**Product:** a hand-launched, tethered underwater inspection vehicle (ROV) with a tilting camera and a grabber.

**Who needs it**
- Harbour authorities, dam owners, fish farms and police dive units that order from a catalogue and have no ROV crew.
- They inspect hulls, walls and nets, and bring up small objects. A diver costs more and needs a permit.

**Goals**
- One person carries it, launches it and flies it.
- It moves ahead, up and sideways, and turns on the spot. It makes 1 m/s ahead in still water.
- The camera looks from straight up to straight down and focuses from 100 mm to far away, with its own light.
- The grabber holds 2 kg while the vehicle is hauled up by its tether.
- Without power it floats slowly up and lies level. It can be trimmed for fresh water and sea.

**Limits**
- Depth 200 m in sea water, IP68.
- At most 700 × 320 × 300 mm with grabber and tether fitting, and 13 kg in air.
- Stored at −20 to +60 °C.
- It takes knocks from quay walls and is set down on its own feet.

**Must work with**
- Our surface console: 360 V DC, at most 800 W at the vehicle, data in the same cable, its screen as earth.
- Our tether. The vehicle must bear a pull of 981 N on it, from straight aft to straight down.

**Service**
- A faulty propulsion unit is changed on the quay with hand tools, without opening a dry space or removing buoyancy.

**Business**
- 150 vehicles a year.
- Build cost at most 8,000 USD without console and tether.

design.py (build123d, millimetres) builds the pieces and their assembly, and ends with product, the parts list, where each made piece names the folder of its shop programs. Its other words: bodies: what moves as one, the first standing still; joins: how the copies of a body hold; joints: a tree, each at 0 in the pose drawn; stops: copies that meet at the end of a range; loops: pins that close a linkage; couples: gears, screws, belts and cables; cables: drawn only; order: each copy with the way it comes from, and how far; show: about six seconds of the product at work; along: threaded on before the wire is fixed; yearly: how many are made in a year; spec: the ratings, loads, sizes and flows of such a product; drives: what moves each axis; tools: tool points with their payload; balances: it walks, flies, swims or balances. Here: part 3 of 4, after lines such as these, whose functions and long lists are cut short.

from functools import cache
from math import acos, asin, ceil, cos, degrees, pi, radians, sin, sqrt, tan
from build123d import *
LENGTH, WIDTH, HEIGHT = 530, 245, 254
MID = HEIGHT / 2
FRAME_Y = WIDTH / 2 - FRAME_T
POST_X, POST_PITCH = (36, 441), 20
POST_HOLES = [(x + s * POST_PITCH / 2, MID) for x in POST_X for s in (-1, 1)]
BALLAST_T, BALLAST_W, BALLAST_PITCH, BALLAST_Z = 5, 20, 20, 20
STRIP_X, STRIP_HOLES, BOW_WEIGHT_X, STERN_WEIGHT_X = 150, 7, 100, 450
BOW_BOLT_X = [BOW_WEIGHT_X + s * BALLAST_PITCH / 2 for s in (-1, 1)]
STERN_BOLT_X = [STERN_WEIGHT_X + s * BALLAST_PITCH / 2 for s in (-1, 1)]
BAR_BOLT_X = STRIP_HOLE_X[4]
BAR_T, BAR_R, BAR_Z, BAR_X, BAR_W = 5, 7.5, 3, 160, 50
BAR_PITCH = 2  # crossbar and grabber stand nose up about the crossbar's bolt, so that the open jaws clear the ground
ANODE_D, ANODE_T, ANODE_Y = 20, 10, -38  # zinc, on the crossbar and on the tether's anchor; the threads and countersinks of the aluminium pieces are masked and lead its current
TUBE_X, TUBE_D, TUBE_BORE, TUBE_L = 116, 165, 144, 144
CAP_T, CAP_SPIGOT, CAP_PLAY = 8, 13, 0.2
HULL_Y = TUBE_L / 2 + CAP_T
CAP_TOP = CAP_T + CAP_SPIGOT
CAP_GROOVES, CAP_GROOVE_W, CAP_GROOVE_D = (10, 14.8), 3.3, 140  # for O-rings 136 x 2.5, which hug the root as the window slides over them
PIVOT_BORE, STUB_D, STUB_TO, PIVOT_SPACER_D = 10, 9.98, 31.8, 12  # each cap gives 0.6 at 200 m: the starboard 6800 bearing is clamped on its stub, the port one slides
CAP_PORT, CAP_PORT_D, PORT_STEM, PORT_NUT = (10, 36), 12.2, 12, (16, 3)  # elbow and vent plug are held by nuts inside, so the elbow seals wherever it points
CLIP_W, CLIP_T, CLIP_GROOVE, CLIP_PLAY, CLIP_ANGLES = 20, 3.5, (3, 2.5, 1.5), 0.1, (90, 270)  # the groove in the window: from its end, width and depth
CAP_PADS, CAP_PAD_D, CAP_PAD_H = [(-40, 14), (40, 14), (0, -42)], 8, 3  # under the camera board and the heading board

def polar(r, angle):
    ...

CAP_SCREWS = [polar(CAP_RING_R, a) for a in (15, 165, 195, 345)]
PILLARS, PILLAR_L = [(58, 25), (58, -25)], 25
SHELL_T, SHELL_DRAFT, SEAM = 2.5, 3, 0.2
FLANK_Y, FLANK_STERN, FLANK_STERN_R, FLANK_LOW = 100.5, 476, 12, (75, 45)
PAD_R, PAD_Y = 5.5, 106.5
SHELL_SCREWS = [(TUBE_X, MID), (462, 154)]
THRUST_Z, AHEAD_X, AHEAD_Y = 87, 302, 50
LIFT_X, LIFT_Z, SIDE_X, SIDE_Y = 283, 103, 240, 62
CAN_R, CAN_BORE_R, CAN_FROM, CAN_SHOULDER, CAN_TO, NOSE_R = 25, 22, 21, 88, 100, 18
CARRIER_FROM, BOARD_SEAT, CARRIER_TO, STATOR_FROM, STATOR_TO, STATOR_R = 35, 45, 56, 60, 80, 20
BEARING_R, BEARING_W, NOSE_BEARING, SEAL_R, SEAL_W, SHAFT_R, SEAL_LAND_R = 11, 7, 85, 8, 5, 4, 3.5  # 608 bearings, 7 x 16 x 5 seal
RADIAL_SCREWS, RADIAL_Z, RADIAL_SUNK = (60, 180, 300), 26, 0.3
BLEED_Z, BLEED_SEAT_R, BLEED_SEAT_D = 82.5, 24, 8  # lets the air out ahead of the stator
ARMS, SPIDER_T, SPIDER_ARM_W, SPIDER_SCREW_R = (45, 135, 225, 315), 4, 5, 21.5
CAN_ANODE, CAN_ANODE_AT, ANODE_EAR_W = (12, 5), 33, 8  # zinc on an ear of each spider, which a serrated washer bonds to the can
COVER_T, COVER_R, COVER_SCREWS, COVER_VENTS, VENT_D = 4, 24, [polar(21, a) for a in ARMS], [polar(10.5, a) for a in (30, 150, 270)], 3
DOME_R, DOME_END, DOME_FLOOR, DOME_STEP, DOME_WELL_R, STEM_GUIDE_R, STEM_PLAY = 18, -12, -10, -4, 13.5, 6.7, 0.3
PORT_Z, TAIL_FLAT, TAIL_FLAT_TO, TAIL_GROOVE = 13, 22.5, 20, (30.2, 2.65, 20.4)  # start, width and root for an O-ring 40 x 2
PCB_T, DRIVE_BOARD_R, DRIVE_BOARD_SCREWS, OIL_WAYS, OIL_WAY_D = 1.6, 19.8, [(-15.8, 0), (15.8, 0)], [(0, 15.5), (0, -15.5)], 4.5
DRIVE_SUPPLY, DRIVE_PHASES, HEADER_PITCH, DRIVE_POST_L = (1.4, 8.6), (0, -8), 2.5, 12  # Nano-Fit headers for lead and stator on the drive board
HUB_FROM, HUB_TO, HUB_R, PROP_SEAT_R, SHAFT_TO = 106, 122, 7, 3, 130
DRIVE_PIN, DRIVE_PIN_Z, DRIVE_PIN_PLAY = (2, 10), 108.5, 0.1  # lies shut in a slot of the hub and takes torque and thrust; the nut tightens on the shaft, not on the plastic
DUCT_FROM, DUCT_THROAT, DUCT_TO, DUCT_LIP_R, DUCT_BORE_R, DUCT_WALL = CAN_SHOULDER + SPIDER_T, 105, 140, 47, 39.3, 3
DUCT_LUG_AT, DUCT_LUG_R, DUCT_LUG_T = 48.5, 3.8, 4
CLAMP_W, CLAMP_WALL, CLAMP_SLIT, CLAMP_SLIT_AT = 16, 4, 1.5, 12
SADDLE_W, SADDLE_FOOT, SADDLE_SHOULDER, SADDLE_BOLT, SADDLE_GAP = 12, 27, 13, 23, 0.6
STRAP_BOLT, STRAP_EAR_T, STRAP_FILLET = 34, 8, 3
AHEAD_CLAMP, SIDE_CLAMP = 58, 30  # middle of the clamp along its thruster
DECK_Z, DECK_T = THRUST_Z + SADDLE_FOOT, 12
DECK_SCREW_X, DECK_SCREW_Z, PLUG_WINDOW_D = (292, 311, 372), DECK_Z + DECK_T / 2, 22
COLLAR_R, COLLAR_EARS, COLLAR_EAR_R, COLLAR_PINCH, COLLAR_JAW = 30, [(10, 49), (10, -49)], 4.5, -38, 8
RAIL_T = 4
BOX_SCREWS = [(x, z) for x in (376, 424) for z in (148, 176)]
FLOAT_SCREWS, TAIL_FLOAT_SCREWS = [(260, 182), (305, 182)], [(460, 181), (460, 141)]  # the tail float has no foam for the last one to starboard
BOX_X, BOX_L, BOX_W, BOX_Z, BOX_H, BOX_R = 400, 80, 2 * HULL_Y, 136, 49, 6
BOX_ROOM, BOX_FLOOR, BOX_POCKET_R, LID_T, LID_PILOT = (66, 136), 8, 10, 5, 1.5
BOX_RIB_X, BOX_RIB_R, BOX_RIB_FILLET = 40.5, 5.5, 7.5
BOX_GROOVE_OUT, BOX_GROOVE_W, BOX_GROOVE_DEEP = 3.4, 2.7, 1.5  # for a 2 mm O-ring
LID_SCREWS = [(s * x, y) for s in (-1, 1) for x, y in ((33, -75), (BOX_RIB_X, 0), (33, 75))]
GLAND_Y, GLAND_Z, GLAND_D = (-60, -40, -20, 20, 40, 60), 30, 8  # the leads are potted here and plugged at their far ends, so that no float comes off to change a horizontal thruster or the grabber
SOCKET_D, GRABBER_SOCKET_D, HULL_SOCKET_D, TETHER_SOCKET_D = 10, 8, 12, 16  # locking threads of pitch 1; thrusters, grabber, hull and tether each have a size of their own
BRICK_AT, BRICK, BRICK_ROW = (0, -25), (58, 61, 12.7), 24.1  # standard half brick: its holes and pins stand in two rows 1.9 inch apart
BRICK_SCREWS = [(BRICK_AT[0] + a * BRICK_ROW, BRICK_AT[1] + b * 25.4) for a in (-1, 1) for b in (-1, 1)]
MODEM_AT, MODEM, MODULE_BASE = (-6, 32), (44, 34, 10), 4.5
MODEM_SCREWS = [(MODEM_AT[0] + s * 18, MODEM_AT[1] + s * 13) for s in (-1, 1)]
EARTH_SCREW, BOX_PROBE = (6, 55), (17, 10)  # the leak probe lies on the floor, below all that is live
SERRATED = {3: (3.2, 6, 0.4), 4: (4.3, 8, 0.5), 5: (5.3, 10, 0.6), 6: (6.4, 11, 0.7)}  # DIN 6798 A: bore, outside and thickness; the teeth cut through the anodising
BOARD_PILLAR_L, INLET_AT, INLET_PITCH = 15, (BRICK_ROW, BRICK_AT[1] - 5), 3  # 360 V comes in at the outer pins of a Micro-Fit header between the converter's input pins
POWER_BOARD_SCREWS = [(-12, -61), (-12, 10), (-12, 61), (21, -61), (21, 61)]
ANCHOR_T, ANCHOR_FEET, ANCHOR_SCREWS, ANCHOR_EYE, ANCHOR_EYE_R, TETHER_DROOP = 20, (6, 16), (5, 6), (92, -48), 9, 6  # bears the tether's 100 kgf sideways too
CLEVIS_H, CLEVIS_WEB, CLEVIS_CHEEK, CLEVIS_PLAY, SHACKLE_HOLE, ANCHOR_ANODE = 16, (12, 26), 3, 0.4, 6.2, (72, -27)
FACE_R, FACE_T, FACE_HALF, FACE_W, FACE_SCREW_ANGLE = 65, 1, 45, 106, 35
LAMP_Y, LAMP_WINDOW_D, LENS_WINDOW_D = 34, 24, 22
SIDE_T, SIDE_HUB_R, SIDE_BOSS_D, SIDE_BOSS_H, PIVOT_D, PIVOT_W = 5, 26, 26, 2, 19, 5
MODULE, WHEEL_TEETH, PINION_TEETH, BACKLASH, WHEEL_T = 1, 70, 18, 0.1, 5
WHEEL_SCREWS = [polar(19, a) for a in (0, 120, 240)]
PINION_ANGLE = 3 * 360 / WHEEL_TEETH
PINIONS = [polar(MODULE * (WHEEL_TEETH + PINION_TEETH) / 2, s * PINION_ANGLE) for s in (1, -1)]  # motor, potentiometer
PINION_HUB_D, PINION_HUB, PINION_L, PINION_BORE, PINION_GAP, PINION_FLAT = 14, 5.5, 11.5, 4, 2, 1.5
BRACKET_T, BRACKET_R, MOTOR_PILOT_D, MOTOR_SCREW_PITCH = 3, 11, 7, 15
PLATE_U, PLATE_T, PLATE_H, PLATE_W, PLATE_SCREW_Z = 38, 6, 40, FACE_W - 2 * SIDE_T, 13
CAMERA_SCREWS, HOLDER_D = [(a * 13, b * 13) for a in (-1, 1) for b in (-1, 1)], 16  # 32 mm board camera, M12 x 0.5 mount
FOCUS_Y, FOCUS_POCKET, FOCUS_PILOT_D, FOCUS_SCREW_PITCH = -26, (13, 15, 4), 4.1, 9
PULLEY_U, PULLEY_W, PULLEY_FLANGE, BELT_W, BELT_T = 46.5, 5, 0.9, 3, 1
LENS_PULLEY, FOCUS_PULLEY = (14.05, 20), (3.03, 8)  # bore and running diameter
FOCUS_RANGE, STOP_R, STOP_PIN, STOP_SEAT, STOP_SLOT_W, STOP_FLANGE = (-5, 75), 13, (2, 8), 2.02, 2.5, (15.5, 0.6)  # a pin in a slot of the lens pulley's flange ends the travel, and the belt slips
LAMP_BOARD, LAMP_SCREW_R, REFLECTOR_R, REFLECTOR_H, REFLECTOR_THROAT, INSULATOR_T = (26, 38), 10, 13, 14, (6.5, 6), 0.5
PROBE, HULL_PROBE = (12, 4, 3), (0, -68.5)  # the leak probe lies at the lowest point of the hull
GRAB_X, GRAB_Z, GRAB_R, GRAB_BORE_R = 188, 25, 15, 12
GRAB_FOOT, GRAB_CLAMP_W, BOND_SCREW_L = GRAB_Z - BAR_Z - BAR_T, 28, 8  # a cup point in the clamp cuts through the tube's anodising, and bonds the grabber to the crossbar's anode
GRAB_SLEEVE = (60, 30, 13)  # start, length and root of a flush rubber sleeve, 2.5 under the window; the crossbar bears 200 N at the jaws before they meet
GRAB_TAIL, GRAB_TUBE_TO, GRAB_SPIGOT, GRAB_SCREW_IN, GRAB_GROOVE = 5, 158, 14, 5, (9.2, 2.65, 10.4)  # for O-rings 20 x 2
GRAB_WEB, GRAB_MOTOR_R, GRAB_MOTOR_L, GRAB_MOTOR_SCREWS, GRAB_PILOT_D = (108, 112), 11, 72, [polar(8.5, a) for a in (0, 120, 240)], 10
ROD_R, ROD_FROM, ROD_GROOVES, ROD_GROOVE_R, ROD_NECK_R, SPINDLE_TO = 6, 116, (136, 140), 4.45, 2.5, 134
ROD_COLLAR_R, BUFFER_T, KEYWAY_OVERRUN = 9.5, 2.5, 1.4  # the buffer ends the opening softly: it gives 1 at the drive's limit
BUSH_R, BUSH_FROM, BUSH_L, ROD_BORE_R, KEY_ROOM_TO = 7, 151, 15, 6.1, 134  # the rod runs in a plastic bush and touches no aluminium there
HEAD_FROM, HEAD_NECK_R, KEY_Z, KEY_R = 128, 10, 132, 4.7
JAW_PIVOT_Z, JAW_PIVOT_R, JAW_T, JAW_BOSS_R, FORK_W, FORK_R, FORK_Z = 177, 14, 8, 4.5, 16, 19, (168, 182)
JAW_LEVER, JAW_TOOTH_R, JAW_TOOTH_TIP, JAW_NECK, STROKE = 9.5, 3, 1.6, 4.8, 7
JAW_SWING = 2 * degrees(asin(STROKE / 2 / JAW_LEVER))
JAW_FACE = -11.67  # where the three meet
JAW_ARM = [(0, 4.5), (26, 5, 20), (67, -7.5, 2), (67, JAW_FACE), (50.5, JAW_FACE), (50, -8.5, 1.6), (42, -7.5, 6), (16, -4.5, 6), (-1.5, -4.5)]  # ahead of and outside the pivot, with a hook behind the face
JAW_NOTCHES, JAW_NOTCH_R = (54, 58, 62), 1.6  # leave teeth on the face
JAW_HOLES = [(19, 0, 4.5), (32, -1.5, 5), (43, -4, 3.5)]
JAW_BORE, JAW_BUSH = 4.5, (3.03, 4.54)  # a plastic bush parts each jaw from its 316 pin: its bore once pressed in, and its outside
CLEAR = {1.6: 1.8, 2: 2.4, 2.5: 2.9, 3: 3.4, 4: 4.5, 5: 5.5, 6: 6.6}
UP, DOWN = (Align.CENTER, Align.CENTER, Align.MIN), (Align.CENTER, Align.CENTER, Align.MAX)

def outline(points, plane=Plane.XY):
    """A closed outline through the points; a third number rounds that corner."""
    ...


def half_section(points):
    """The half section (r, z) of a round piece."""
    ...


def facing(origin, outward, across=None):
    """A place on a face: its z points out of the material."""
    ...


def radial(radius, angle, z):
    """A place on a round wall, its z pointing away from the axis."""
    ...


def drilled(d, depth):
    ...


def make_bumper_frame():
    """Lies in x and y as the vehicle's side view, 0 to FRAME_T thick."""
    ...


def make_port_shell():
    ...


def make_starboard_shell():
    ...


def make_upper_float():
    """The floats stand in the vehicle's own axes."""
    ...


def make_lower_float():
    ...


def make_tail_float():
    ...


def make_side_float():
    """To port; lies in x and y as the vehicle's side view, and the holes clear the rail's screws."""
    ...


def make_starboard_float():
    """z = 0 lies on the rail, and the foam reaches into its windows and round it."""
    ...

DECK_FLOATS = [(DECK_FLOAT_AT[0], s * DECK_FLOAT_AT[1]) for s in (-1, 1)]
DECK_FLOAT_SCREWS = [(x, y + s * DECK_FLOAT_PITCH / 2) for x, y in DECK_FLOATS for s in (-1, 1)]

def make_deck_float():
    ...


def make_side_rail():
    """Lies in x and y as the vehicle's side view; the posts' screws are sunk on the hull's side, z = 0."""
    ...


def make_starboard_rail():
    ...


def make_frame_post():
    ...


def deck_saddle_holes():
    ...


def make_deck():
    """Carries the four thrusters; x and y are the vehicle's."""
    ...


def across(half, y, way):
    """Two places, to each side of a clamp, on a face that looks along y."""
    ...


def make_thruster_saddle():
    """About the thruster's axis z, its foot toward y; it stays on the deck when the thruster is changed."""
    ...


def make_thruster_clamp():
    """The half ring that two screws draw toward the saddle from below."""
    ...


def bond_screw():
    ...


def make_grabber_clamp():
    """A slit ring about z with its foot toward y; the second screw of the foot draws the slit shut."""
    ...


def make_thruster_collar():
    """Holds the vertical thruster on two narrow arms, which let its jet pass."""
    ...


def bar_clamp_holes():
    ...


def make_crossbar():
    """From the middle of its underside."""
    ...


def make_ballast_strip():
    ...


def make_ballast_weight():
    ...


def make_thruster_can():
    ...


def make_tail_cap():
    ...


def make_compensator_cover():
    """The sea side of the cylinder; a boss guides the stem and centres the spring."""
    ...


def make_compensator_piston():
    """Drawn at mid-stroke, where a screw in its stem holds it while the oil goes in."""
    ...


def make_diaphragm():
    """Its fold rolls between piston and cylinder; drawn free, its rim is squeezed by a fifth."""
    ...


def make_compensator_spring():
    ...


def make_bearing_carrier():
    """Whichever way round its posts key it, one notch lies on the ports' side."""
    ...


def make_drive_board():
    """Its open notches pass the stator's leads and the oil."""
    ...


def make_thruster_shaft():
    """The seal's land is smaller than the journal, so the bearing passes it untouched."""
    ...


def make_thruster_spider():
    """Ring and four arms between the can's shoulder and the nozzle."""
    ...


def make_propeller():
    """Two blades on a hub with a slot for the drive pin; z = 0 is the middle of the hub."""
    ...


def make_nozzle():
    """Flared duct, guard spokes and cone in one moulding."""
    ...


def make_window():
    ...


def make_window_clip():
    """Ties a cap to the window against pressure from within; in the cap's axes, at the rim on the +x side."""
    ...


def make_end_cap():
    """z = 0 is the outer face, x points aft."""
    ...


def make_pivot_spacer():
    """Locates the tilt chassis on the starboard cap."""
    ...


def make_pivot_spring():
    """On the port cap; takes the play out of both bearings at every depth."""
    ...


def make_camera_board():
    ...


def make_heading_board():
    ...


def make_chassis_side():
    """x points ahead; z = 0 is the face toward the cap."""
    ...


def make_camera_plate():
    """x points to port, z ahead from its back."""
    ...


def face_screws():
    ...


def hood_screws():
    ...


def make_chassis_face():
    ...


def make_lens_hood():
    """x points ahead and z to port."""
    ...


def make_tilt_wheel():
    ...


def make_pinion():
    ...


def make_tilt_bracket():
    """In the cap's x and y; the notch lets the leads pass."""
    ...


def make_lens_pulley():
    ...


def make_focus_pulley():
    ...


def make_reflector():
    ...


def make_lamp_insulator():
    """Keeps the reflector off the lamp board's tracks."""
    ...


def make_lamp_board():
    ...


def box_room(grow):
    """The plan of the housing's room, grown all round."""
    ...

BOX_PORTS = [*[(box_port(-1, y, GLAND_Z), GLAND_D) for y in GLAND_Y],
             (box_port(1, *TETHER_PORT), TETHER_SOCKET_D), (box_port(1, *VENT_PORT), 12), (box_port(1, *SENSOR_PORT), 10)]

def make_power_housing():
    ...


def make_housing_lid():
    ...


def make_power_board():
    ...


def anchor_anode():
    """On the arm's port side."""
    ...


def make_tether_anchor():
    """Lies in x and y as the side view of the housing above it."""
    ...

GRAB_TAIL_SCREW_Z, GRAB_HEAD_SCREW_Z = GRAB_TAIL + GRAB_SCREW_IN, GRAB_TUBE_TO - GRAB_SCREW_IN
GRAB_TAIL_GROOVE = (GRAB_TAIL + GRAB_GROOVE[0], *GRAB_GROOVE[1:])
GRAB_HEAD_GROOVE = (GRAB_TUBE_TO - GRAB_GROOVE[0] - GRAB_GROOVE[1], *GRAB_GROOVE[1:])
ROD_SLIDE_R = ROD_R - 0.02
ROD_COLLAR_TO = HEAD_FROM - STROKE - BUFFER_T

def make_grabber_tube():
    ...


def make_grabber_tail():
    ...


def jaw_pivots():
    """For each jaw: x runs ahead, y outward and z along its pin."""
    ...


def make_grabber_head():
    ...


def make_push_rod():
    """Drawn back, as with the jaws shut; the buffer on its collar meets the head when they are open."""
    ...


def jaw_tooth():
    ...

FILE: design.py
def make_jaw():
    """About its pivot; the round tooth lies in the push rod's neck."""
    with BuildPart() as jaw:
        with BuildSketch() as side:
            Circle(JAW_BOSS_R)
            Rectangle(JAW_LEVER, JAW_NECK, rotation=-90 - JAW_SWING / 2, align=(Align.MIN, Align.CENTER))
            with Locations(jaw_tooth()):
                Circle(JAW_TOOTH_R)
            with Locations(polar(JAW_LEVER + JAW_TOOTH_TIP, -90 - JAW_SWING / 2)):
                Rectangle(JAW_TOOTH_R, 2 * JAW_TOOTH_R, rotation=-90 - JAW_SWING / 2, align=(Align.MIN, Align.CENTER), mode=Mode.SUBTRACT)
            add(outline(JAW_ARM))
            way = Vector(*jaw_tooth()).normalized()
            fillet([v for v in side.vertices() if abs(Vector(v).cross(way).length - JAW_NECK / 2) < 1e-3 and 0 < Vector(v).dot(way) < JAW_LEVER], 1.6)
            with Locations(*[(x, JAW_FACE) for x in JAW_NOTCHES]):
                Circle(JAW_NOTCH_R, mode=Mode.SUBTRACT)
        extrude(amount=JAW_T / 2, both=True)
        Hole(JAW_BORE / 2)
        for x, y, d in JAW_HOLES:
            with Locations((x, y)):
                Hole(d / 2)
    return jaw.part


# ======== Bought parts, modelled to their catalogue sizes

HEADS = {("ISO4762", 2): (3.8, 2, 1.5), ("ISO4762", 2.5): (4.5, 2.5, 2), ("ISO4762", 3): (5.5, 3, 2.5), ("ISO4762", 4): (7, 4, 3), ("ISO4762", 5): (8.5, 5, 4), ("ISO4762", 6): (10, 6, 5),
         ("ISO7380", 2.5): (4.7, 1.4, 1.5), ("ISO7380", 3): (5.7, 1.65, 2), ("ISO7380", 4): (7.6, 2.2, 2.5), ("ISO7380", 5): (9.5, 2.75, 3),
         ("ISO7045", 1.6): (3.2, 1.3, 1), ("ISO7045", 2): (4, 1.6, 1.3), ("ISO10642", 3): (6.72, 1.86, 2), ("ISO10642", 5): (11.2, 3.1, 3), ("ISO4026", 3): (3, 0, 1.5), ("ISO4026", 4): (4, 0, 2), ("TAPPING", 4.8): (9.1, 3.7, 3)}


def hexagon(across_flats, z0, z1, mode=Mode.ADD):
    with BuildSketch(Plane.XY.offset(z0)) as plan:
        RegularPolygon(across_flats / 2, 6, major_radius=False)
    extrude(plan.sketch, z1 - z0, mode=mode)


def turned(points):
    """A plain round part from its half section."""
    with BuildPart() as part:
        revolve(half_section(points), Axis.Z)
    return part.part


def ring(inner_r, outer_r, z0, z1):
    return turned([(inner_r, z0), (outer_r, z0), (outer_r, z1), (inner_r, z1)])


@cache
def make_screw(name):
    standard, size = name.split()
    d, length = (float(n) for n in size.lstrip("M").split("x"))
    head, high, key = HEADS[standard, d]
    r, h = d / 2, head / 2
    tip = [(0, -length), (0.2 * r, -length), (r, 0.8 * d - length)] if standard == "TAPPING" else [(0, -length), (0.76 * r, -length), (r, 0.12 * d - length)]
    crown = {"ISO4762": [(r, 0), (h, 0), (h, 0.9 * high), (0.9 * h, high), (0, high)], "ISO10642": [(r, -high), (h, 0), (0, 0)], "ISO4026": [(r, 0), (0, 0)]}
    domed = [(r, 0), (h, 0), (h, 0.15 * high), (0.85 * h, 0.55 * high, 0.3 * d), (0.45 * h, high), (0, high)]
    top = 0 if standard in ("ISO10642", "ISO4026") else high
    with BuildPart() as screw:
        revolve(half_section(tip + crown.get(standard, domed)), Axis.Z)
        hexagon(key, top - 0.4 * d, top, Mode.SUBTRACT)
    return screw.part


def make_lock_nut(d, across_flats, high, overall):
    with BuildPart() as nut:
        hexagon(across_flats, 0, high)
        Cylinder(0.47 * across_flats, overall, align=UP)
        Hole(d / 2)
    return nut.part


def make_panel_nut(d, across_flats, high):
    with BuildPart() as nut:
        hexagon(across_flats, 0, high)
        Hole(d / 2)
    return nut.part


def make_bearing_ring(inner_r, outer_r, width, outer):
    edge = [(outer_r - 0.3, 0), (outer_r, 0.3), (outer_r, width - 0.3), (outer_r - 0.3, width), (inner_r, width), (inner_r, 0)]
    bore = [(inner_r + 0.3, 0), (outer_r, 0), (outer_r, width), (inner_r + 0.3, width), (inner_r, width - 0.3), (inner_r, 0.3)]
    return turned(edge if outer else bore)


def make_o_ring(bore, cord):
    with BuildPart() as seal:
        Torus((bore + cord) / 2, cord / 2)
    return seal.part


def make_lid_seal():
    with BuildPart() as seal:
        path = box_room(BOX_GROOVE_OUT).wire()
        with BuildSketch(Plane(path @ 0, z_dir=path % 0)):
            Circle(1)
        sweep(path=path)
    return seal.part


def make_dowel(d, length):
    return turned([(0, 0), (0.4 * d, 0), (d / 2, 0.1 * d), (d / 2, length - 0.1 * d), (0.4 * d, length), (0, length)])


def plain_bush(bore, outside, length):
    """Its bore is drawn as it is once pressed in."""
    inner, outer = bore / 2, outside / 2
    return turned([(inner + 0.2, 0), (outer - 0.2, 0), (outer, 0.6), (outer, length), (inner, length), (inner, 0.2)])


def make_standoff(across_flats, length, d, stud):
    """Hexagon spacer, a stud below z = 0 and a tapped hole above."""
    with BuildPart() as standoff:
        hexagon(across_flats, 0, length)
        Cylinder(d / 2, stud, align=DOWN)
        with Locations((0, 0, length)):
            drilled(d, 9)
    return standoff.part


def bulkhead(thread, stem, across_flats, high, nose):
    """A fitting that screws into a wall from outside, z = 0, with a face seal under its hexagon."""
    with BuildPart() as fitting:
        hexagon(across_flats, 0, high)
        Cylinder(thread / 2, stem, align=DOWN)
        revolve(half_section([(0, high), *nose, (0, nose[-1][1])]), Axis.Z)
    return fitting.part


SOCKET_STEM, SOCKET_NOSE, PLUG_L, GLAND_STEM, GLAND_L = 10, (5, 13), 28, 10, 16


def make_socket(stem_d, d):
    return bulkhead(stem_d, SOCKET_STEM, stem_d + 4, SOCKET_NOSE[0], [(d / 2, SOCKET_NOSE[0]), (d / 2, SOCKET_NOSE[1])])


def make_gland():
    return bulkhead(GLAND_D, GLAND_STEM, 12, 5, [(5, 5), (5, 11), (3.5, GLAND_L)])


def make_vent_plug():
    return bulkhead(12, PORT_STEM, 16, 4, [(6.5, 4), (6.5, 7), (5.5, 8)])


def make_depth_sensor():
    return bulkhead(10, SOCKET_STEM, 16, 5, [(5, 5), (5, 8)])


def make_elbow_socket():
    """Its plug goes on along x."""
    with BuildPart() as socket:
        with BuildSketch():
            RectangleRounded(2 * SOCKET_NOSE[0] + 8, 18, 3)
        extrude(amount=16)
        Cylinder(12 / 2, PORT_STEM, align=DOWN)
        with Locations(facing((4, 0, 8), (1, 0, 0))):
            Cylinder(HULL_SOCKET_D / 2, SOCKET_NOSE[1], align=UP)
    return socket.part


def make_plug(d):
    """Keyed plug with a locking sleeve, in the socket's own axes."""
    (low, high), r = SOCKET_NOSE, d / 2
    return turned([(r, low), (r + 1.5, low), (r + 1.5, 16), (r, 18), (r, 22), (0.7 * r, PLUG_L), (0, PLUG_L), (0, high), (r, high)])


TERMINATION_L, LEAD_EYE = 80, (52, 66, 11)  # the eye that grips the lead to the plug: its ends, and how far it stands to starboard
CLEVIS_HALF = (ANCHOR_T + CLEVIS_PLAY) / 2 + CLEVIS_CHEEK


def make_termination():
    """Moulded strain relief with a steel clevis, whose square shank meets the anchor's stops; its pin is z and the tether leaves along x."""
    web, shank = CLEVIS_WEB
    with BuildPart() as end:
        revolve(outline([(shank, 0), (shank, 7.5), (34, 6), (TERMINATION_L, 5.5), (TERMINATION_L, 0)]), Axis.X)
        extrude(outline([(-CLEVIS_H / 2, s * CLEVIS_H / 2, CLEVIS_H / 2 - 1) for s in (-1, 1)] + [(web + 4, s * CLEVIS_H / 2) for s in (1, -1)]), CLEVIS_HALF, both=True)
        with Locations((web, 0, 0)):
            Box(shank - web, CLEVIS_H, CLEVIS_H, align=(Align.MIN, Align.CENTER, Align.CENTER))
        Box(2 * web, 2 * CLEVIS_H, ANCHOR_T + CLEVIS_PLAY, mode=Mode.SUBTRACT)
        Hole(SHACKLE_HOLE / 2)
        with Locations(facing((LEAD_EYE[0], 0, -LEAD_EYE[2]), (1, 0, 0))):
            Cylinder(6.5, LEAD_EYE[1] - LEAD_EYE[0], align=UP)
            Cylinder(8 / 2, LEAD_EYE[1] - LEAD_EYE[0], align=UP, mode=Mode.SUBTRACT)
    return end.part

def make_stator():
    return turned([(12, STATOR_FROM - 3), (17.5, STATOR_FROM - 3), (17.5, STATOR_FROM), (STATOR_R - 0.02, STATOR_FROM), (STATOR_R - 0.02, STATOR_TO - 0.4), (STATOR_R - 0.42, STATOR_TO),
                   (17.5, STATOR_TO), (17.5, STATOR_TO + 3), (12, STATOR_TO + 3), (11.4, STATOR_TO), (11.4, STATOR_FROM)])


def make_rotor():
    return turned([(5.02, STATOR_FROM), (11, STATOR_FROM), (11, STATOR_TO), (5.42, STATOR_TO), (5.02, STATOR_TO - 0.4)])


def make_lead_sleeve():
    """Keeps the stator's leads off the carrier."""
    return turned([(3.6 / 2, BOARD_SEAT), (4.4 / 2, BOARD_SEAT), (4.4 / 2, CARRIER_TO), (3.6 / 2, CARRIER_TO)])


def make_shaft_seal():
    """The sprung lip faces the oil at z = 0, the second lip the sea."""
    lip = SEAL_LAND_R - 0.15
    return turned([(lip, 1.5), (4.5, 0.6), (5.2, 0.6), (5.2, 3), (6.8, 3), (6.8, 0), (SEAL_R - 0.4, 0), (SEAL_R + 0.1, 0.5), (SEAL_R + 0.1, SEAL_W), (lip, SEAL_W), (lip, SEAL_W - 0.4), (4.2, 3.4)])


def gearmotor(radius, length, pilot, shaft, screws, thread):
    """The case behind its face at z = 0, with a pilot, tapped holes and room for the output shaft."""
    with BuildPart() as case:
        revolve(half_section([(0, -length), (radius - 1, -length), (radius - 1, -0.45 * length), (radius, -0.45 * length), (radius, 0), (pilot / 2, 0), (pilot / 2, 2), (shaft / 2 + 0.03, 2), (shaft / 2 + 0.03, -8), (0, -8)]), Axis.Z)
        with Locations(*screws):
            drilled(thread, 5)
    return case.part


def output_shaft(d, length):
    return turned([(0, -7.9), (d / 2, -7.9), (d / 2, length - 0.4), (d / 2 - 0.4, length), (0, length)])


def make_flatted_shaft():
    """The D shaft of the tilt motor and of the potentiometer."""
    with BuildPart() as shaft:
        add(output_shaft(PINION_BORE - 0.02, 15))
        with Locations((PINION_FLAT, 0, BRACKET_T + PINION_GAP)):
            Box(PINION_BORE, PINION_BORE, PINION_L, align=(Align.MIN, Align.CENTER, Align.MIN), mode=Mode.SUBTRACT)
    return shaft.part


TILT_MOTOR_L, POT_L, FOCUS_MOTOR_L = 44, 20, 24
TILT_MOTOR_SCREWS = [(s * MOTOR_SCREW_PITCH / 2, 0) for s in (-1, 1)]
FOCUS_MOTOR_SCREWS = [(0, s * FOCUS_SCREW_PITCH / 2) for s in (-1, 1)]


def make_potentiometer():
    return turned([(0, -POT_L), (11, -POT_L), (11, 0), (MOTOR_PILOT_D / 2, 0), (MOTOR_PILOT_D / 2, 4.8), (PINION_BORE / 2 + 0.03, 4.8), (PINION_BORE / 2 + 0.03, -8), (0, -8)])


def make_focus_motor():
    with BuildPart() as case:
        Box(10, 12, 9, align=DOWN)
        Cylinder(6, FOCUS_MOTOR_L, align=DOWN)
        Box(10, 12, FOCUS_MOTOR_L, align=DOWN, mode=Mode.INTERSECT)
        Cylinder(2, 0.7, align=UP)
        with Locations((0, 0, 0.7)):
            drilled(3.06, 8.7)
        with Locations(*FOCUS_MOTOR_SCREWS):
            drilled(1.6, 2.5)
    return case.part


CAMERA_BACK, HOLDER_TO, LENS_TO = -9, 7.5, 23  # from the back of the camera plate


def make_camera():
    with BuildPart() as camera:
        with Locations((0, 0, -5)):
            Box(32, 32, PCB_T, align=DOWN)
            Box(20, 20, -5 - CAMERA_BACK, align=DOWN)
            Cylinder(HOLDER_D / 2, HOLDER_TO + 5, align=UP)
        with Locations(*CAMERA_SCREWS):
            Cylinder(2, 5, align=DOWN)
            drilled(2, 5)
        with Locations((0, 0, HOLDER_TO)):
            drilled(12, 10)
    return camera.part


def make_lens():
    return turned([(0, -1), (6, -1), (6, HOLDER_TO + 0.5), (7, HOLDER_TO + 0.5), (7, LENS_TO), (5.5, LENS_TO), (5.5, LENS_TO - 1), (0, LENS_TO - 0.3)])


def make_focus_belt():
    with BuildPart() as belt:
        with BuildSketch():
            for grow, mode in ((BELT_T, Mode.ADD), (0, Mode.SUBTRACT)):
                big, small = LENS_PULLEY[1] / 2 + grow, FOCUS_PULLEY[1] / 2 + grow
                touch = 90 + degrees(asin((big - small) / -FOCUS_Y))
                at_motor = lambda angle: Vector(FOCUS_Y, 0) + Vector(*polar(small, angle))
                with BuildLine():
                    ThreePointArc(polar(big, -touch), (big, 0), polar(big, touch))
                    ThreePointArc(at_motor(touch), at_motor(180), at_motor(-touch))
                    for s in (-1, 1):
                        Line(polar(big, s * touch), at_motor(s * touch))
                make_face(mode=mode)
        extrude(amount=BELT_W / 2, both=True)
    return belt.part


TERMINAL_T, TERMINAL_L, TERMINAL_R = 1, 10, 1.6


def make_leak_probe():
    with BuildPart() as probe:
        Box(*PROBE, align=UP)
    return probe.part


def make_ring_terminal():
    """Its barrel points along x."""
    with BuildPart() as terminal:
        with BuildSketch():
            Circle(3)
            Rectangle(TERMINAL_L / 2 + 1, 2 * TERMINAL_R - 1, align=(Align.MIN, Align.CENTER))
            Circle(3.2 / 2, mode=Mode.SUBTRACT)
        extrude(amount=TERMINAL_T)
        with Locations(facing((TERMINAL_L, 0, TERMINAL_R + 0.1), (1, 0, 0))):
            Cylinder(TERMINAL_R, TERMINAL_L / 2, align=DOWN)
    return terminal.part


def module(size, centre, screws):
    """A potted module on the housing's floor, with a well for each screw head."""
    with BuildPart() as block:
        with Locations(centre):
            Box(*size, align=UP)
        with Locations(*screws):
            Hole(3.3 / 2)
        with Locations(*[(x, y, size[2]) for x, y in screws]):
            drilled(7, size[2] - MODULE_BASE)
    return block.part


# ======== Places

X, Y, Z = Vector(1, 0, 0), Vector(0, 1, 0), Vector(0, 0, 1)
SIDES = (-1, 1)  # port, starboard
SIDE_VIEW = Plane.XZ.location
FLIP = Rot(180, 0, 0)
THRUSTER_NAMES = ("port", "starboard", "lateral", "vertical")
THRUSTERS = [facing((AHEAD_X, -AHEAD_Y, THRUST_Z), X, Z), facing((AHEAD_X, AHEAD_Y, THRUST_Z), X, Z), facing((SIDE_X, SIDE_Y, THRUST_Z), -Y, Z), facing((LIFT_X, 0, LIFT_Z), Z, X)]
DRIVE_BOARDS = [t * Pos(0, 0, BOARD_SEAT) * FLIP for t in THRUSTERS]
CAPS = [facing((TUBE_X, s * HULL_Y, MID), Y * -s, X) for s in SIDES]
CHASSIS_SIDES = [facing((TUBE_X, s * FACE_W / 2, MID), Y * -s, -X) for s in SIDES]
EYE = facing((TUBE_X, 0, MID), -X, -Y)
PLATE = EYE * Pos(0, 0, PLATE_U)
LAMP = PLATE * Pos(LAMP_Y, 0, PLATE_T)
FOCUS_MOTOR = PLATE * Pos(FOCUS_Y, 0, FOCUS_POCKET[2])
BRACKET = CAPS[1] * Pos(0, 0, CAP_TOP + PILLAR_L)
TILT_DRIVES = [BRACKET * Pos(x, y, BRACKET_T) * FLIP for x, y in PINIONS]
TILT_SHAFTS = [at * Rot(0, 0, 180 / PINION_TEETH - s * PINION_ANGLE) for at, s in zip(TILT_DRIVES, (1, -1))]
PINION_PLACES = [at * Pos(0, 0, BRACKET_T + PINION_GAP) for at in TILT_SHAFTS]
CAMERA_BOARD = CAPS[1] * Pos(0, 0, CAP_T + CAP_PAD_H)
HEADING_PCB = CAPS[0] * Pos(0, 0, CAP_T + CAP_PAD_H)
CLIPS = [cap * Rot(0, 0, a) for cap in CAPS for a in CLIP_ANGLES]
ELBOW = facing((CAPS[1] * Pos(*CAP_PORT)).position, Y, X)
BOX = Pos(BOX_X, 0, BOX_Z)
PROBES = [CAPS[1] * Pos(*HULL_PROBE, CAP_TOP), BOX * Pos(*BOX_PROBE, BOX_FLOOR)]
EARTH = BOX * Pos(*EARTH_SCREW, BOX_FLOOR + SERRATED[3][2])
POWER_PCB = BOX * Pos(0, 0, BOX_FLOOR + BOARD_PILLAR_L)
*GLANDS, TETHER_SOCKET, BOX_VENT, BOX_SENSOR = [BOX * port for port, _ in BOX_PORTS]
SOCKETS, HULL_PLUG = [t * radial(TAIL_FLAT, 0, PORT_Z) for t in THRUSTERS], ELBOW * facing((4, 0, 8), X)
TERMINATION = BOX * SIDE_VIEW * Pos(*ANCHOR_EYE) * Rot(0, 0, -TETHER_DROOP)
BAR = Pos(BAR_BOLT_X, 0, BALLAST_Z) * Rot(0, BAR_PITCH, 0) * Pos(BAR_X - BAR_BOLT_X, 0, BAR_Z - BALLAST_Z)
GRABBER = BAR * facing((GRAB_X - BAR_X, 0, GRAB_Z - BAR_Z), -X, Z)
ANODES = [BAR * Pos(0, ANODE_Y, BAR_T), BOX * SIDE_VIEW * anchor_anode()]
JAW_PLACES = [GRABBER * at for at in jaw_pivots()]
GRABBER_SOCKET, GRABBER_CLAMP = GRABBER * FLIP, BAR * facing((0, 0, GRAB_Z - BAR_Z), -X, Y)
CLAMPS = [facing((AHEAD_X + AHEAD_CLAMP, s * AHEAD_Y, THRUST_Z), X * -s, Y * -s) for s in SIDES] + [facing((SIDE_X, SIDE_Y - SIDE_CLAMP, THRUST_Z), -Y, X)]
DECK_TOP = DECK_Z + DECK_T
COLLAR = Pos(LIFT_X, 0, DECK_TOP)
RAIL_Y = HULL_Y + RAIL_T


def both_sides(y, points, inward=False):
    """Places at these points of the side view, port first, y from the middle; their z points outboard, or inboard."""
    return [facing((x, s * y, z), Y * (-s if inward else s), X) for s in SIDES for x, z in points]


def low(xs):
    return [(x, BALLAST_Z) for x in xs]


def copies(part, places):
    return [at * part for at in places]


def in_thrusters(part, *places):
    """The part in each of the four thrusters, at each of these places there."""
    return [t * at * part for t in THRUSTERS for at in places or [Pos()]]


def above(z, points, flip=False):
    return [Pos(x, y, z) * (FLIP if flip else Pos()) for x, y in points]


SCREWS = {  # all of A4 stainless steel; in metal with medium thread locker, but on serrated washers or anodes with conductive paste
    "Frame screw": "ISO7380 M5x25", "Post screw": "ISO10642 M5x12", "Shell screw": "ISO7380 M4x10", "Hull screw": "ISO7380 M5x12", "Deck screw": "ISO4762 M5x20",
    "Housing screw": "ISO7380 M4x10", "Float screw": "TAPPING 4.8x22", "Clamp screw": "ISO4762 M4x20", "Pinch screw": "ISO4762 M4x16", "Collar screw": "ISO4762 M4x25",
    "Collar pinch screw": "ISO4762 M4x16", "Weight bolt": "ISO7380 M5x35", "Crossbar bolt": "ISO7380 M5x30", "Weight screw": "ISO4762 M5x16", "Saddle screw": "ISO7380 M4x12",
    "Saddle pinch screw": "ISO7380 M4x25", "Can screw": "ISO10642 M3x8", "Cover screw": "ISO4762 M2.5x10", "Bleed screw": "ISO7380 M4x6", "Spider screw": "ISO4762 M3x8",
    "Nozzle screw": "ISO4762 M3x8", "Oil screw": "ISO7380 M4x10", "Board screw": "ISO7380 M3x6", "Bracket screw": "ISO7380 M3x8", "Tilt motor screw": "ISO7045 M2x6",
    "Set screw": "ISO4026 M3x4", "Wheel screw": "ISO7380 M3x10", "Plate screw": "ISO7380 M3x10", "Face screw": "ISO7380 M2.5x6", "Camera screw": "ISO7045 M2x10",
    "Focus motor screw": "ISO7045 M1.6x4", "Lamp screw": "ISO4762 M2.5x12", "Lid screw": "ISO7380 M3x12", "Module screw": "ISO7380 M3x8", "Front anchor screw": "ISO7380 M5x16",
    "Rear anchor screw": "ISO4762 M6x30", "Shackle bolt": "ISO4762 M6x35", "Tube screw": "ISO10642 M3x6", "Grabber motor screw": "ISO4762 M3x8", "Earth screw": "ISO7380 M3x5", "Pivot screw": "ISO7380 M4x8",
    "Clip screw": "ISO7380 M4x10", "Hood screw": "ISO7045 M2x6", "Anode screw": "ISO4762 M4x16", "Thruster anode screw": "ISO4762 M3x10", "Bonding screw": f"ISO4026 M4x{BOND_SCREW_L}"}


def screws(name, places):
    return copies(make_screw(SCREWS[name]), places)


def bonding_washers(d, places):
    bore, outside, thick = SERRATED[d]
    return copies(ring(bore / 2, outside / 2, 0, thick), places)


def bonded(d, places, lot):
    """The first screw of each lot stands on a serrated washer."""
    return [at * Pos(0, 0, SERRATED[d][2] * (k % lot == 0)) for k, at in enumerate(places)]


def thruster_screws(name, places):
    return in_thrusters(make_screw(SCREWS[name]), *places)


if __name__ == "__main__":
    thruster_bearings = [Pos(0, 0, NOSE_BEARING), Pos(0, 0, CARRIER_TO - BEARING_W)]
    washer, nut, end_cap, cap_seal = ring(2.65, 5, 0, 1), make_lock_nut(5, 8, 4.7, 6.2), make_end_cap(), make_o_ring(CAP_GROOVE_D, 2.5)
    weight, pinion, board_top = make_ballast_weight(), make_pinion(), Pos(0, 0, PCB_T)
    tilt_screws = [TILT_DRIVES[0] * at for at in above(BRACKET_T, TILT_MOTOR_SCREWS)]
    hull_screws, housing_screws = both_sides(RAIL_Y, [(TUBE_X + x, MID + z) for x, z in CAP_SCREWS]), both_sides(RAIL_Y, BOX_SCREWS)
    lid_screws, anchor_screw = [BOX * at for at in above(BOX_H + LID_T, LID_SCREWS)], BOX * Pos(BOX_RIB_X, 0, -ANCHOR_FEET[1]) * FLIP
    spider_screws, can_anode = above(DUCT_FROM, [polar(SPIDER_SCREW_R, a) for a in ARMS]), Pos(CAN_ANODE_AT, 0, CAN_SHOULDER) * FLIP
    saddle_screws = [BAR * at for at in above(0, bar_clamp_holes(), True)]
    assembly = Compound(children=[
        *copies(make_bumper_frame(), [Pos(0, y, 0) * SIDE_VIEW for y in (-FRAME_Y, WIDTH / 2)]),  # Bumper frame
        SIDE_VIEW * make_port_shell(),  # Port shell-1
        SIDE_VIEW * make_starboard_shell(),  # Starboard shell-1
        Pos() * make_upper_float(),  # Upper float-1
        Pos() * make_lower_float(),  # Lower float-1
        Pos() * make_tail_float(),  # Tail float-1
        Pos(0, -RAIL_Y, 0) * SIDE_VIEW * make_side_float(),  # Side float-1
        Pos(0, RAIL_Y, 0) * SIDE_VIEW * make_starboard_float(),  # Starboard float-1
        *copies(make_deck_float(), above(DECK_TOP, DECK_FLOATS)),  # Deck float
        Pos(0, -HULL_Y, 0) * SIDE_VIEW * make_side_rail(),  # Side rail-1
        Pos(0, HULL_Y, 0) * SIDE_VIEW * make_starboard_rail(),  # Starboard rail-1
        *copies(make_frame_post(), both_sides(RAIL_Y, [(x, MID) for x in POST_X])),  # Frame post
        *screws("Post screw", both_sides(HULL_Y, POST_HOLES, True)),  # Post screw
        *copies(washer, both_sides(WIDTH / 2, POST_HOLES)),  # Frame washer
        *screws("Frame screw", both_sides(WIDTH / 2 + 1, POST_HOLES)),  # Frame screw
        *copies(make_standoff(8, PAD_Y - SHELL_T - RAIL_Y, 4, 10), both_sides(RAIL_Y, SHELL_SCREWS[:1])),  # Cheek standoff
        *copies(make_standoff(8, FLANK_Y - SHELL_T - RAIL_Y, 4, 8), both_sides(RAIL_Y, SHELL_SCREWS[1:])),  # Stern standoff
        *screws("Shell screw", both_sides(PAD_Y, SHELL_SCREWS[:1]) + both_sides(FLANK_Y, SHELL_SCREWS[1:])),  # Shell screw
        *bonding_washers(5, hull_screws[::4]),  # Hull bonding washer
        *screws("Hull screw", bonded(5, hull_screws, 4)),  # Hull screw
        *screws("Deck screw", both_sides(RAIL_Y, [(x, DECK_SCREW_Z) for x in DECK_SCREW_X])),  # Deck screw
        *bonding_washers(4, housing_screws[::4]),  # Housing bonding washer
        *screws("Housing screw", bonded(4, housing_screws, 4)),  # Housing screw
        *screws("Float screw", both_sides(RAIL_Y, FLOAT_SCREWS + TAIL_FLOAT_SCREWS)[:-1] + above(DECK_Z, DECK_FLOAT_SCREWS, True)),  # Float screw
        Pos(0, 0, DECK_Z) * make_deck(),  # Deck-1
        *copies(make_thruster_saddle(), CLAMPS),  # Thruster saddle
        *copies(ring(2.15, 4.5, 0, 0.8), above(DECK_TOP, deck_saddle_holes())),  # Clamp washer
        *screws("Clamp screw", above(DECK_TOP + 0.8, deck_saddle_holes())),  # Clamp screw
        *copies(make_thruster_clamp(), CLAMPS),  # Thruster clamp
        *screws("Pinch screw", [clamp * at for clamp in CLAMPS for at in across(STRAP_BOLT, -STRAP_EAR_T - SADDLE_GAP / 2, -1)]),  # Pinch screw
        COLLAR * make_thruster_collar(),  # Thruster collar-1
        *screws("Collar screw", [COLLAR * at for at in above(CLAMP_W, COLLAR_EARS)]),  # Collar screw
        *screws("Collar pinch screw", [COLLAR * facing((COLLAR_PINCH, -COLLAR_JAW, CLAMP_W / 2), -Y)]),  # Collar pinch screw
        BAR * make_crossbar(),  # Crossbar-1
        *copies(make_ballast_strip(), both_sides(WIDTH / 2, low([STRIP_X]))),  # Ballast strip
        *copies(weight, both_sides(WIDTH / 2 + BALLAST_T, low([BOW_WEIGHT_X])) + both_sides(FRAME_Y, low([STERN_WEIGHT_X]), True)),  # Ballast weight
        *screws("Weight bolt", both_sides(WIDTH / 2 + 2 * BALLAST_T, low(BOW_BOLT_X))),  # Weight bolt
        *screws("Crossbar bolt", both_sides(WIDTH / 2 + BALLAST_T, low([BAR_BOLT_X]))),  # Crossbar bolt
        *copies(nut, both_sides(FRAME_Y - BAR_T, low([*BOW_BOLT_X, BAR_BOLT_X]), True)),  # Crossbar nut
        *screws("Weight screw", both_sides(FRAME_Y - BALLAST_T, low(STERN_BOLT_X), True)),  # Weight screw

        *in_thrusters(make_thruster_can()),  # Thruster can
        *in_thrusters(make_stator()),  # Stator
        *in_thrusters(make_shaft_seal(), Pos(0, 0, CAN_TO - SEAL_W)),  # Shaft seal
        *in_thrusters(make_bearing_ring(6.5, BEARING_R, BEARING_W, True), *thruster_bearings),  # Thruster bearing outer ring
        *in_thrusters(make_bearing_ring(SHAFT_R, 6.25, BEARING_W, False), *thruster_bearings),  # Thruster bearing inner ring
        *in_thrusters(make_thruster_shaft()),  # Thruster shaft
        *in_thrusters(make_rotor()),  # Rotor
        *in_thrusters(make_bearing_carrier()),  # Bearing carrier
        *in_thrusters(make_lead_sleeve(), Pos(*OIL_WAYS[0])),  # Lead sleeve
        *copies(make_drive_board(), DRIVE_BOARDS),  # Drive board
        *in_thrusters(make_standoff(5, DRIVE_POST_L, 2.5, 6), *above(BOARD_SEAT - PCB_T, DRIVE_BOARD_SCREWS, True)),  # Drive board post
        *in_thrusters(make_tail_cap()),  # Tail cap
        *in_thrusters(make_o_ring(40, 2), Pos(0, 0, TAIL_GROOVE[0] + TAIL_GROOVE[1] / 2)),  # Tail O-ring
        *thruster_screws("Can screw", [radial(CAN_R - RADIAL_SUNK, a, RADIAL_Z) for a in RADIAL_SCREWS]),  # Can screw
        *in_thrusters(make_diaphragm()),  # Diaphragm
        *in_thrusters(make_compensator_piston()),  # Compensator piston
        *in_thrusters(make_compensator_spring(), Pos(0, 0, DOME_FLOOR)),  # Compensator spring
        *in_thrusters(make_compensator_cover()),  # Compensator cover
        *thruster_screws("Cover screw", above(0, COVER_SCREWS, True)),  # Cover screw
        *in_thrusters(ring(2.1, 3.5, 0, 1), radial(TAIL_FLAT, 180, PORT_Z), radial(BLEED_SEAT_R, 180, BLEED_Z)),  # Sealing washer
        *thruster_screws("Oil screw", [radial(TAIL_FLAT + 1, 180, PORT_Z)]),  # Oil screw
        *thruster_screws("Bleed screw", [radial(BLEED_SEAT_R + 1, 180, BLEED_Z)]),  # Bleed screw
        *copies(make_socket(8, SOCKET_D), SOCKETS),  # Socket
        *copies(make_plug(SOCKET_D), SOCKETS),  # Plug
        *in_thrusters(make_thruster_spider(), Pos(0, 0, CAN_SHOULDER)),  # Thruster spider
        *bonding_washers(3, [t * spider_screws[0] for t in THRUSTERS]),  # Spider bonding washer
        *thruster_screws("Spider screw", bonded(3, spider_screws, len(ARMS))),  # Spider screw
        *in_thrusters(ring(CLEAR[3] / 2, CAN_ANODE[0] / 2, 0, CAN_ANODE[1]), can_anode),  # Thruster anode
        *thruster_screws("Thruster anode screw", [can_anode * Pos(0, 0, CAN_ANODE[1])]),  # Thruster anode screw
        *in_thrusters(make_dowel(*DRIVE_PIN), radial(-DRIVE_PIN[1] / 2, 0, DRIVE_PIN_Z)),  # Drive pin
        *in_thrusters(make_propeller(), Pos(0, 0, (HUB_FROM + HUB_TO) / 2)),  # Propeller
        *in_thrusters(ring(2.15, 6, 0, 1), Pos(0, 0, HUB_TO)),  # Propeller washer
        *in_thrusters(make_lock_nut(4, 7, 3.2, 5), Pos(0, 0, HUB_TO + 1)),  # Propeller nut
        *in_thrusters(make_nozzle()),  # Nozzle
        *thruster_screws("Nozzle screw", above(DUCT_FROM + DUCT_LUG_T, [polar(DUCT_LUG_AT, a) for a in ARMS])),  # Nozzle screw

        Pos(TUBE_X, 0, MID) * SIDE_VIEW * make_window(),  # Window-1
        *copies(end_cap, CAPS),  # End cap
        *copies(cap_seal, [at * Pos(0, 0, z + CAP_GROOVE_W / 2) for at in CAPS for z in CAP_GROOVES]),  # Cap O-ring
        *copies(make_window_clip(), CLIPS),  # Window clip
        *screws("Clip screw", [at * radial(TUBE_D / 2 + CLIP_T, 0, CAP_T / 2) for at in CLIPS]),  # Clip screw
        *copies(make_vent_plug(), [CAPS[0] * Pos(*CAP_PORT) * FLIP, BOX_VENT]),  # Vent plug
        ELBOW * make_elbow_socket(),  # Elbow socket-1
        *copies(make_panel_nut(12, *PORT_NUT), [at * Pos(*CAP_PORT, CAP_T) for at in CAPS]),  # Port nut
        *copies(make_leak_probe(), PROBES),  # Leak probe
        HEADING_PCB * make_heading_board(),  # Heading board-1
        CAMERA_BOARD * make_camera_board(),  # Camera board-1
        *screws("Board screw", [CAMERA_BOARD * at for at in above(PCB_T, CAP_PADS)] + [POWER_PCB * at for at in above(PCB_T, POWER_BOARD_SCREWS)] + [HEADING_PCB * at for at in above(PCB_T, CAP_PADS[:2])]),  # Board screw
        *copies(make_standoff(5.5, PILLAR_L, 3, 6), [CAPS[1] * at for at in above(CAP_TOP, PILLARS)]),  # Pillar
        BRACKET * make_tilt_bracket(),  # Tilt bracket-1
        *screws("Bracket screw", [BRACKET * at for at in above(BRACKET_T, PILLARS)]),  # Bracket screw
        TILT_DRIVES[0] * gearmotor(10, TILT_MOTOR_L, MOTOR_PILOT_D, PINION_BORE, TILT_MOTOR_SCREWS, 2),  # Tilt motor-1
        TILT_SHAFTS[0] * make_flatted_shaft(),  # Tilt motor shaft-1
        *screws("Tilt motor screw", tilt_screws),  # Tilt motor screw
        TILT_DRIVES[1] * make_potentiometer(),  # Potentiometer-1
        TILT_SHAFTS[1] * make_flatted_shaft(),  # Potentiometer shaft-1
        TILT_DRIVES[1] * Pos(0, 0, BRACKET_T) * make_panel_nut(MOTOR_PILOT_D, 10, 1.8),  # Panel nut-1
        *copies(pinion, PINION_PLACES),  # Pinion
        *screws("Set screw", [at * radial(PINION_FLAT + 4, 0, PINION_HUB / 2) for at in PINION_PLACES]),  # Set screw
        *copies(make_bearing_ring(6.65, PIVOT_D / 2, PIVOT_W, True), CHASSIS_SIDES),  # Tilt bearing outer ring
        *copies(make_bearing_ring(PIVOT_BORE / 2, 6.45, PIVOT_W, False), CHASSIS_SIDES),  # Tilt bearing inner ring
        CAPS[1] * Pos(0, 0, CAP_TOP) * make_pivot_spacer(),  # Pivot spacer-1
        CHASSIS_SIDES[1] * ring(2.15, 6, PIVOT_W, PIVOT_W + 1),  # Pivot washer-1
        *screws("Pivot screw", [CHASSIS_SIDES[1] * Pos(0, 0, PIVOT_W + 1)]),  # Pivot screw
        CAPS[0] * Pos(0, 0, CAP_TOP) * make_pivot_spring(),  # Pivot spring-1
        *copies(make_chassis_side(), CHASSIS_SIDES),  # Chassis side
        CHASSIS_SIDES[1] * Pos(0, 0, SIDE_T) * make_tilt_wheel(),  # Tilt wheel-1
        *screws("Wheel screw", [CHASSIS_SIDES[1] * at for at in above(SIDE_T + WHEEL_T, WHEEL_SCREWS)]),  # Wheel screw
        PLATE * make_camera_plate(),  # Camera plate-1
        *screws("Plate screw", both_sides(FACE_W / 2, [(TUBE_X - PLATE_U - PLATE_T / 2, MID + s * PLATE_SCREW_Z) for s in SIDES])),  # Plate screw
        EYE * make_chassis_face(),  # Chassis face-1
        *screws("Face screw", [EYE * at for at in face_screws()]),  # Face screw
        facing((TUBE_X, 0, MID), -Y, -X) * make_lens_hood(),  # Lens hood-1
        *screws("Hood screw", [EYE * at for at in hood_screws()]),  # Hood screw
        PLATE * make_camera(),  # Camera-1
        PLATE * make_lens(),  # Lens-1
        *screws("Camera screw", [PLATE * at for at in above(PLATE_T, CAMERA_SCREWS)]),  # Camera screw
        EYE * Pos(0, STOP_R, PULLEY_U + PULLEY_FLANGE - STOP_PIN[1]) * make_dowel(*STOP_PIN),  # Focus stop pin-1
        EYE * Pos(0, 0, PULLEY_U) * make_lens_pulley(),  # Lens pulley-1
        FOCUS_MOTOR * make_focus_motor(),  # Focus motor-1
        FOCUS_MOTOR * output_shaft(3, 10),  # Focus motor shaft-1
        *screws("Focus motor screw", [PLATE * Pos(FOCUS_Y, 0) * at for at in above(PLATE_T, FOCUS_MOTOR_SCREWS)]),  # Focus motor screw
        EYE * Pos(FOCUS_Y, 0, PULLEY_U) * make_focus_pulley(),  # Focus pulley-1
        EYE * Pos(0, 0, PULLEY_U + PULLEY_W / 2) * make_focus_belt(),  # Focus belt-1
        LAMP * make_lamp_board(),  # Lamp board-1
        LAMP * board_top * make_lamp_insulator(),  # Lamp insulator-1
        LAMP * board_top * Pos(0, 0, INSULATOR_T) * make_reflector(),  # Reflector-1
        *screws("Lamp screw", [PLATE * at for at in above(0, [(LAMP_Y, s * LAMP_SCREW_R) for s in SIDES], True)]),  # Lamp screw

        BOX * make_power_housing(),  # Power housing-1
        BOX * Pos(0, 0, BOX_H - BOX_GROOVE_DEEP / 2) * make_lid_seal(),  # Lid O-ring-1
        BOX * Pos(0, 0, BOX_H) * make_housing_lid(),  # Housing lid-1
        *bonding_washers(3, [BOX * Pos(*EARTH_SCREW, BOX_FLOOR), lid_screws[0]]),  # Earth bonding washer
        *screws("Lid screw", bonded(3, lid_screws, len(lid_screws))),  # Lid screw
        BOX * Pos(0, 0, BOX_FLOOR) * module(BRICK, BRICK_AT, BRICK_SCREWS),  # Converter-1
        BOX * Pos(0, 0, BOX_FLOOR) * module(MODEM, MODEM_AT, MODEM_SCREWS),  # Tether modem-1
        *screws("Module screw", [BOX * at for at in above(BOX_FLOOR + MODULE_BASE, BRICK_SCREWS + MODEM_SCREWS)]),  # Module screw
        *copies(make_standoff(5.5, BOARD_PILLAR_L, 3, 4), [BOX * at for at in above(BOX_FLOOR, POWER_BOARD_SCREWS)]),  # Board pillar
        EARTH * make_ring_terminal(),  # Earth terminal-1
        *screws("Earth screw", [EARTH * Pos(0, 0, TERMINAL_T)]),  # Earth screw
        POWER_PCB * make_power_board(),  # Power board-1
        BOX_SENSOR * make_depth_sensor(),  # Depth sensor-1
        *copies(make_gland(), GLANDS),  # Gland
        TETHER_SOCKET * make_socket(TETHER_SOCKET_D, TETHER_SOCKET_D),  # Tether socket-1
        HULL_PLUG * make_plug(HULL_SOCKET_D),  # Hull plug-1
        TETHER_SOCKET * make_plug(TETHER_SOCKET_D),  # Tether plug-1

        BOX * SIDE_VIEW * make_tether_anchor(),  # Tether anchor-1
        *screws("Front anchor screw", [BOX * Pos(-BOX_RIB_X, 0, -ANCHOR_FEET[0]) * FLIP]),  # Front anchor screw
        *bonding_washers(6, [anchor_screw]),  # Anchor bonding washer
        *screws("Rear anchor screw", bonded(6, [anchor_screw], 1)),  # Rear anchor screw
        TERMINATION * make_termination(),  # Tether termination-1
        *screws("Shackle bolt", [TERMINATION * Pos(0, 0, CLEVIS_HALF)]),  # Shackle bolt
        TERMINATION * FLIP * Pos(0, 0, CLEVIS_HALF) * make_lock_nut(6, 10, 5.2, 7),  # Shackle nut-1

        *copies(ring(CLEAR[4] / 2, ANODE_D / 2, 0, ANODE_T), ANODES),  # Anode
        *screws("Anode screw", [at * Pos(0, 0, ANODE_T) for at in ANODES]),  # Anode screw
        GRABBER_CLAMP * make_grabber_clamp(),  # Grabber clamp-1
        *bonding_washers(4, saddle_screws[:1]),  # Saddle bonding washer
        *screws("Saddle screw", bonded(4, saddle_screws[:1], 1)),  # Saddle screw
        *screws("Saddle pinch screw", saddle_screws[1:]),  # Saddle pinch screw
        *screws("Bonding screw", [GRABBER_CLAMP * bond_screw()]),  # Bonding screw
        GRABBER * make_grabber_tube(),  # Grabber tube-1
        GRABBER * ring(GRAB_SLEEVE[2], GRAB_R, GRAB_SLEEVE[0], GRAB_SLEEVE[0] + GRAB_SLEEVE[1]),  # Grabber sleeve-1
        GRABBER * make_grabber_tail(),  # Grabber tail-1
        GRABBER_SOCKET * make_socket(8, GRABBER_SOCKET_D),  # Grabber socket-1
        GRABBER_SOCKET * make_plug(GRABBER_SOCKET_D),  # Grabber plug-1
        GRABBER * make_grabber_head(),  # Grabber head-1
        *copies(make_o_ring(20, 2), [GRABBER * Pos(0, 0, z + w / 2) for z, w, _ in (GRAB_TAIL_GROOVE, GRAB_HEAD_GROOVE)]),  # Grabber O-ring
        *screws("Tube screw", [GRABBER * radial(GRAB_R - RADIAL_SUNK, a, z) for z in (GRAB_TAIL_SCREW_Z, GRAB_HEAD_SCREW_Z) for a in RADIAL_SCREWS]),  # Tube screw
        GRABBER * Pos(0, 0, GRAB_WEB[0]) * gearmotor(GRAB_MOTOR_R, GRAB_MOTOR_L, GRAB_PILOT_D - 0.05, 6, GRAB_MOTOR_SCREWS, 3),  # Grabber motor-1
        GRABBER * Pos(0, 0, GRAB_WEB[0]) * output_shaft(6, SPINDLE_TO - GRAB_WEB[0]),  # Grabber spindle-1
        *screws("Grabber motor screw", [GRABBER * at for at in above(GRAB_WEB[1], GRAB_MOTOR_SCREWS)]),  # Grabber motor screw
        GRABBER * Pos(0, 0, BUSH_FROM) * plain_bush(2 * ROD_R + 0.04, 2 * BUSH_R + 0.04, BUSH_L),  # Rod bush-1
        GRABBER * make_push_rod(),  # Push rod-1
        GRABBER * ring(ROD_SLIDE_R, ROD_COLLAR_R, ROD_COLLAR_TO, ROD_COLLAR_TO + BUFFER_T),  # Rod buffer-1
        *copies(make_o_ring(8.5, 2), [GRABBER * Pos(0, 0, z + GRAB_GROOVE[1] / 2) for z in ROD_GROOVES]),  # Rod O-ring
        GRABBER * radial(KEY_R, 0, KEY_Z) * make_dowel(3, 6),  # Key pin-1
        *copies(make_jaw(), JAW_PLACES),  # Jaw
        *copies(plain_bush(*JAW_BUSH, JAW_T), [at * Pos(0, 0, -JAW_T / 2) for at in JAW_PLACES]),  # Jaw bush
        *copies(make_dowel(3, FORK_W), [at * Pos(0, 0, -FORK_W / 2) for at in JAW_PLACES]),  # Jaw pin
    ])


# ======== The product

def point(place, x=0, y=0, z=0):
    return [round(v, 3) for v in (place * Pos(x, y, z)).position]


def way(place, x=0, y=0, z=1):
    return [round(v, 6) for v in (place * Pos(x, y, z)).position - place.position]


def each(name, *numbers):
    return [f"{name}-{n}" for n in numbers]


def share(name, count, k):
    """The k-th lot of count copies."""
    return each(name, *range(k * count + 1, (k + 1) * count + 1))


def made(name, material, finish=None, **more):
    return {name: {"folder": name.lower().replace(" ", "_"), "material": material, **({"finish": finish} if finish else {}), **more}}


def bought(name, what, **more):
    return {name: {"bought": what, **more}}


def thread(male, d, pitch, z0, z1, at=(0, 0)):
    return {"male": male, "d": d, "pitch": pitch, "from": [*at, z0], "to": [*at, z1]}


def put(names, side=None, travel=30):
    return {"put": [names] if isinstance(names, str) else names, **({} if side is None else {"from": list(side), "travel": travel})}


def group(name, *steps):
    return {"group": name, "steps": list(steps)}


def radially(name, k, place):
    return [put(screw, way(place, *polar(1, a), 0), 12) for screw, a in zip(share(name, 3, k), RADIAL_SCREWS)]


def motor_steps(k):
    """One thruster as far as its tail cap. The stator's leads are threaded through the carrier outside the can; they and the socket's coiled cores are plugged on the board last, with the tail cap held 60 off the can."""
    t, n = THRUSTERS[k], k + 1
    nose, tail = way(t), way(t, z=-1)
    bearing = lambda j: [f"Thruster bearing {which} ring-{2 * k + j}" for which in ("outer", "inner")]
    return [put(f"Thruster can-{n}"), put(f"Stator-{n}", tail, 70),
            group(f"rotor {n}", put(f"Thruster shaft-{n}"), put(f"Rotor-{n}", tail, 35), put(bearing(1), nose, 50), put(bearing(2), tail, 10)), put(f"@rotor {n}", tail, 115), put(f"Shaft seal-{n}", nose, 40),
            group(f"carrier {n}", put(f"Bearing carrier-{n}"), put(f"Lead sleeve-{n}", tail, 15)), put(f"@carrier {n}", tail, 40), put(f"Drive board-{n}", tail, 30), put(share("Drive board post", 2, k), tail, 35),
            group(f"tail {n}", put(f"Tail cap-{n}"), put(f"Tail O-ring-{n}", nose, 8), put(f"Socket-{n}", way(t, 1, 0, 0), 15), put(f"Diaphragm-{n}", tail, 10), put(f"Compensator piston-{n}", tail, 10),
                  put(f"Compensator spring-{n}", tail, 20), put(f"Compensator cover-{n}", tail, 20), put(share("Cover screw", 4, k), tail, 25)), put(f"@tail {n}", tail, 20), *radially("Can screw", k, t)]


def oil_steps(k):
    """With the piston held at mid-stroke and both ports up, the can is drawn down to 20 mbar at the bleed hole, and oil is let in at the tail until it leaves there without bubbles; the piston is let go once both screws are in."""
    up = way(THRUSTERS[k], -1, 0, 0)
    return [put(share("Sealing washer", 2, k), up, 5), put([f"Oil screw-{k + 1}", f"Bleed screw-{k + 1}"], up, 14)]
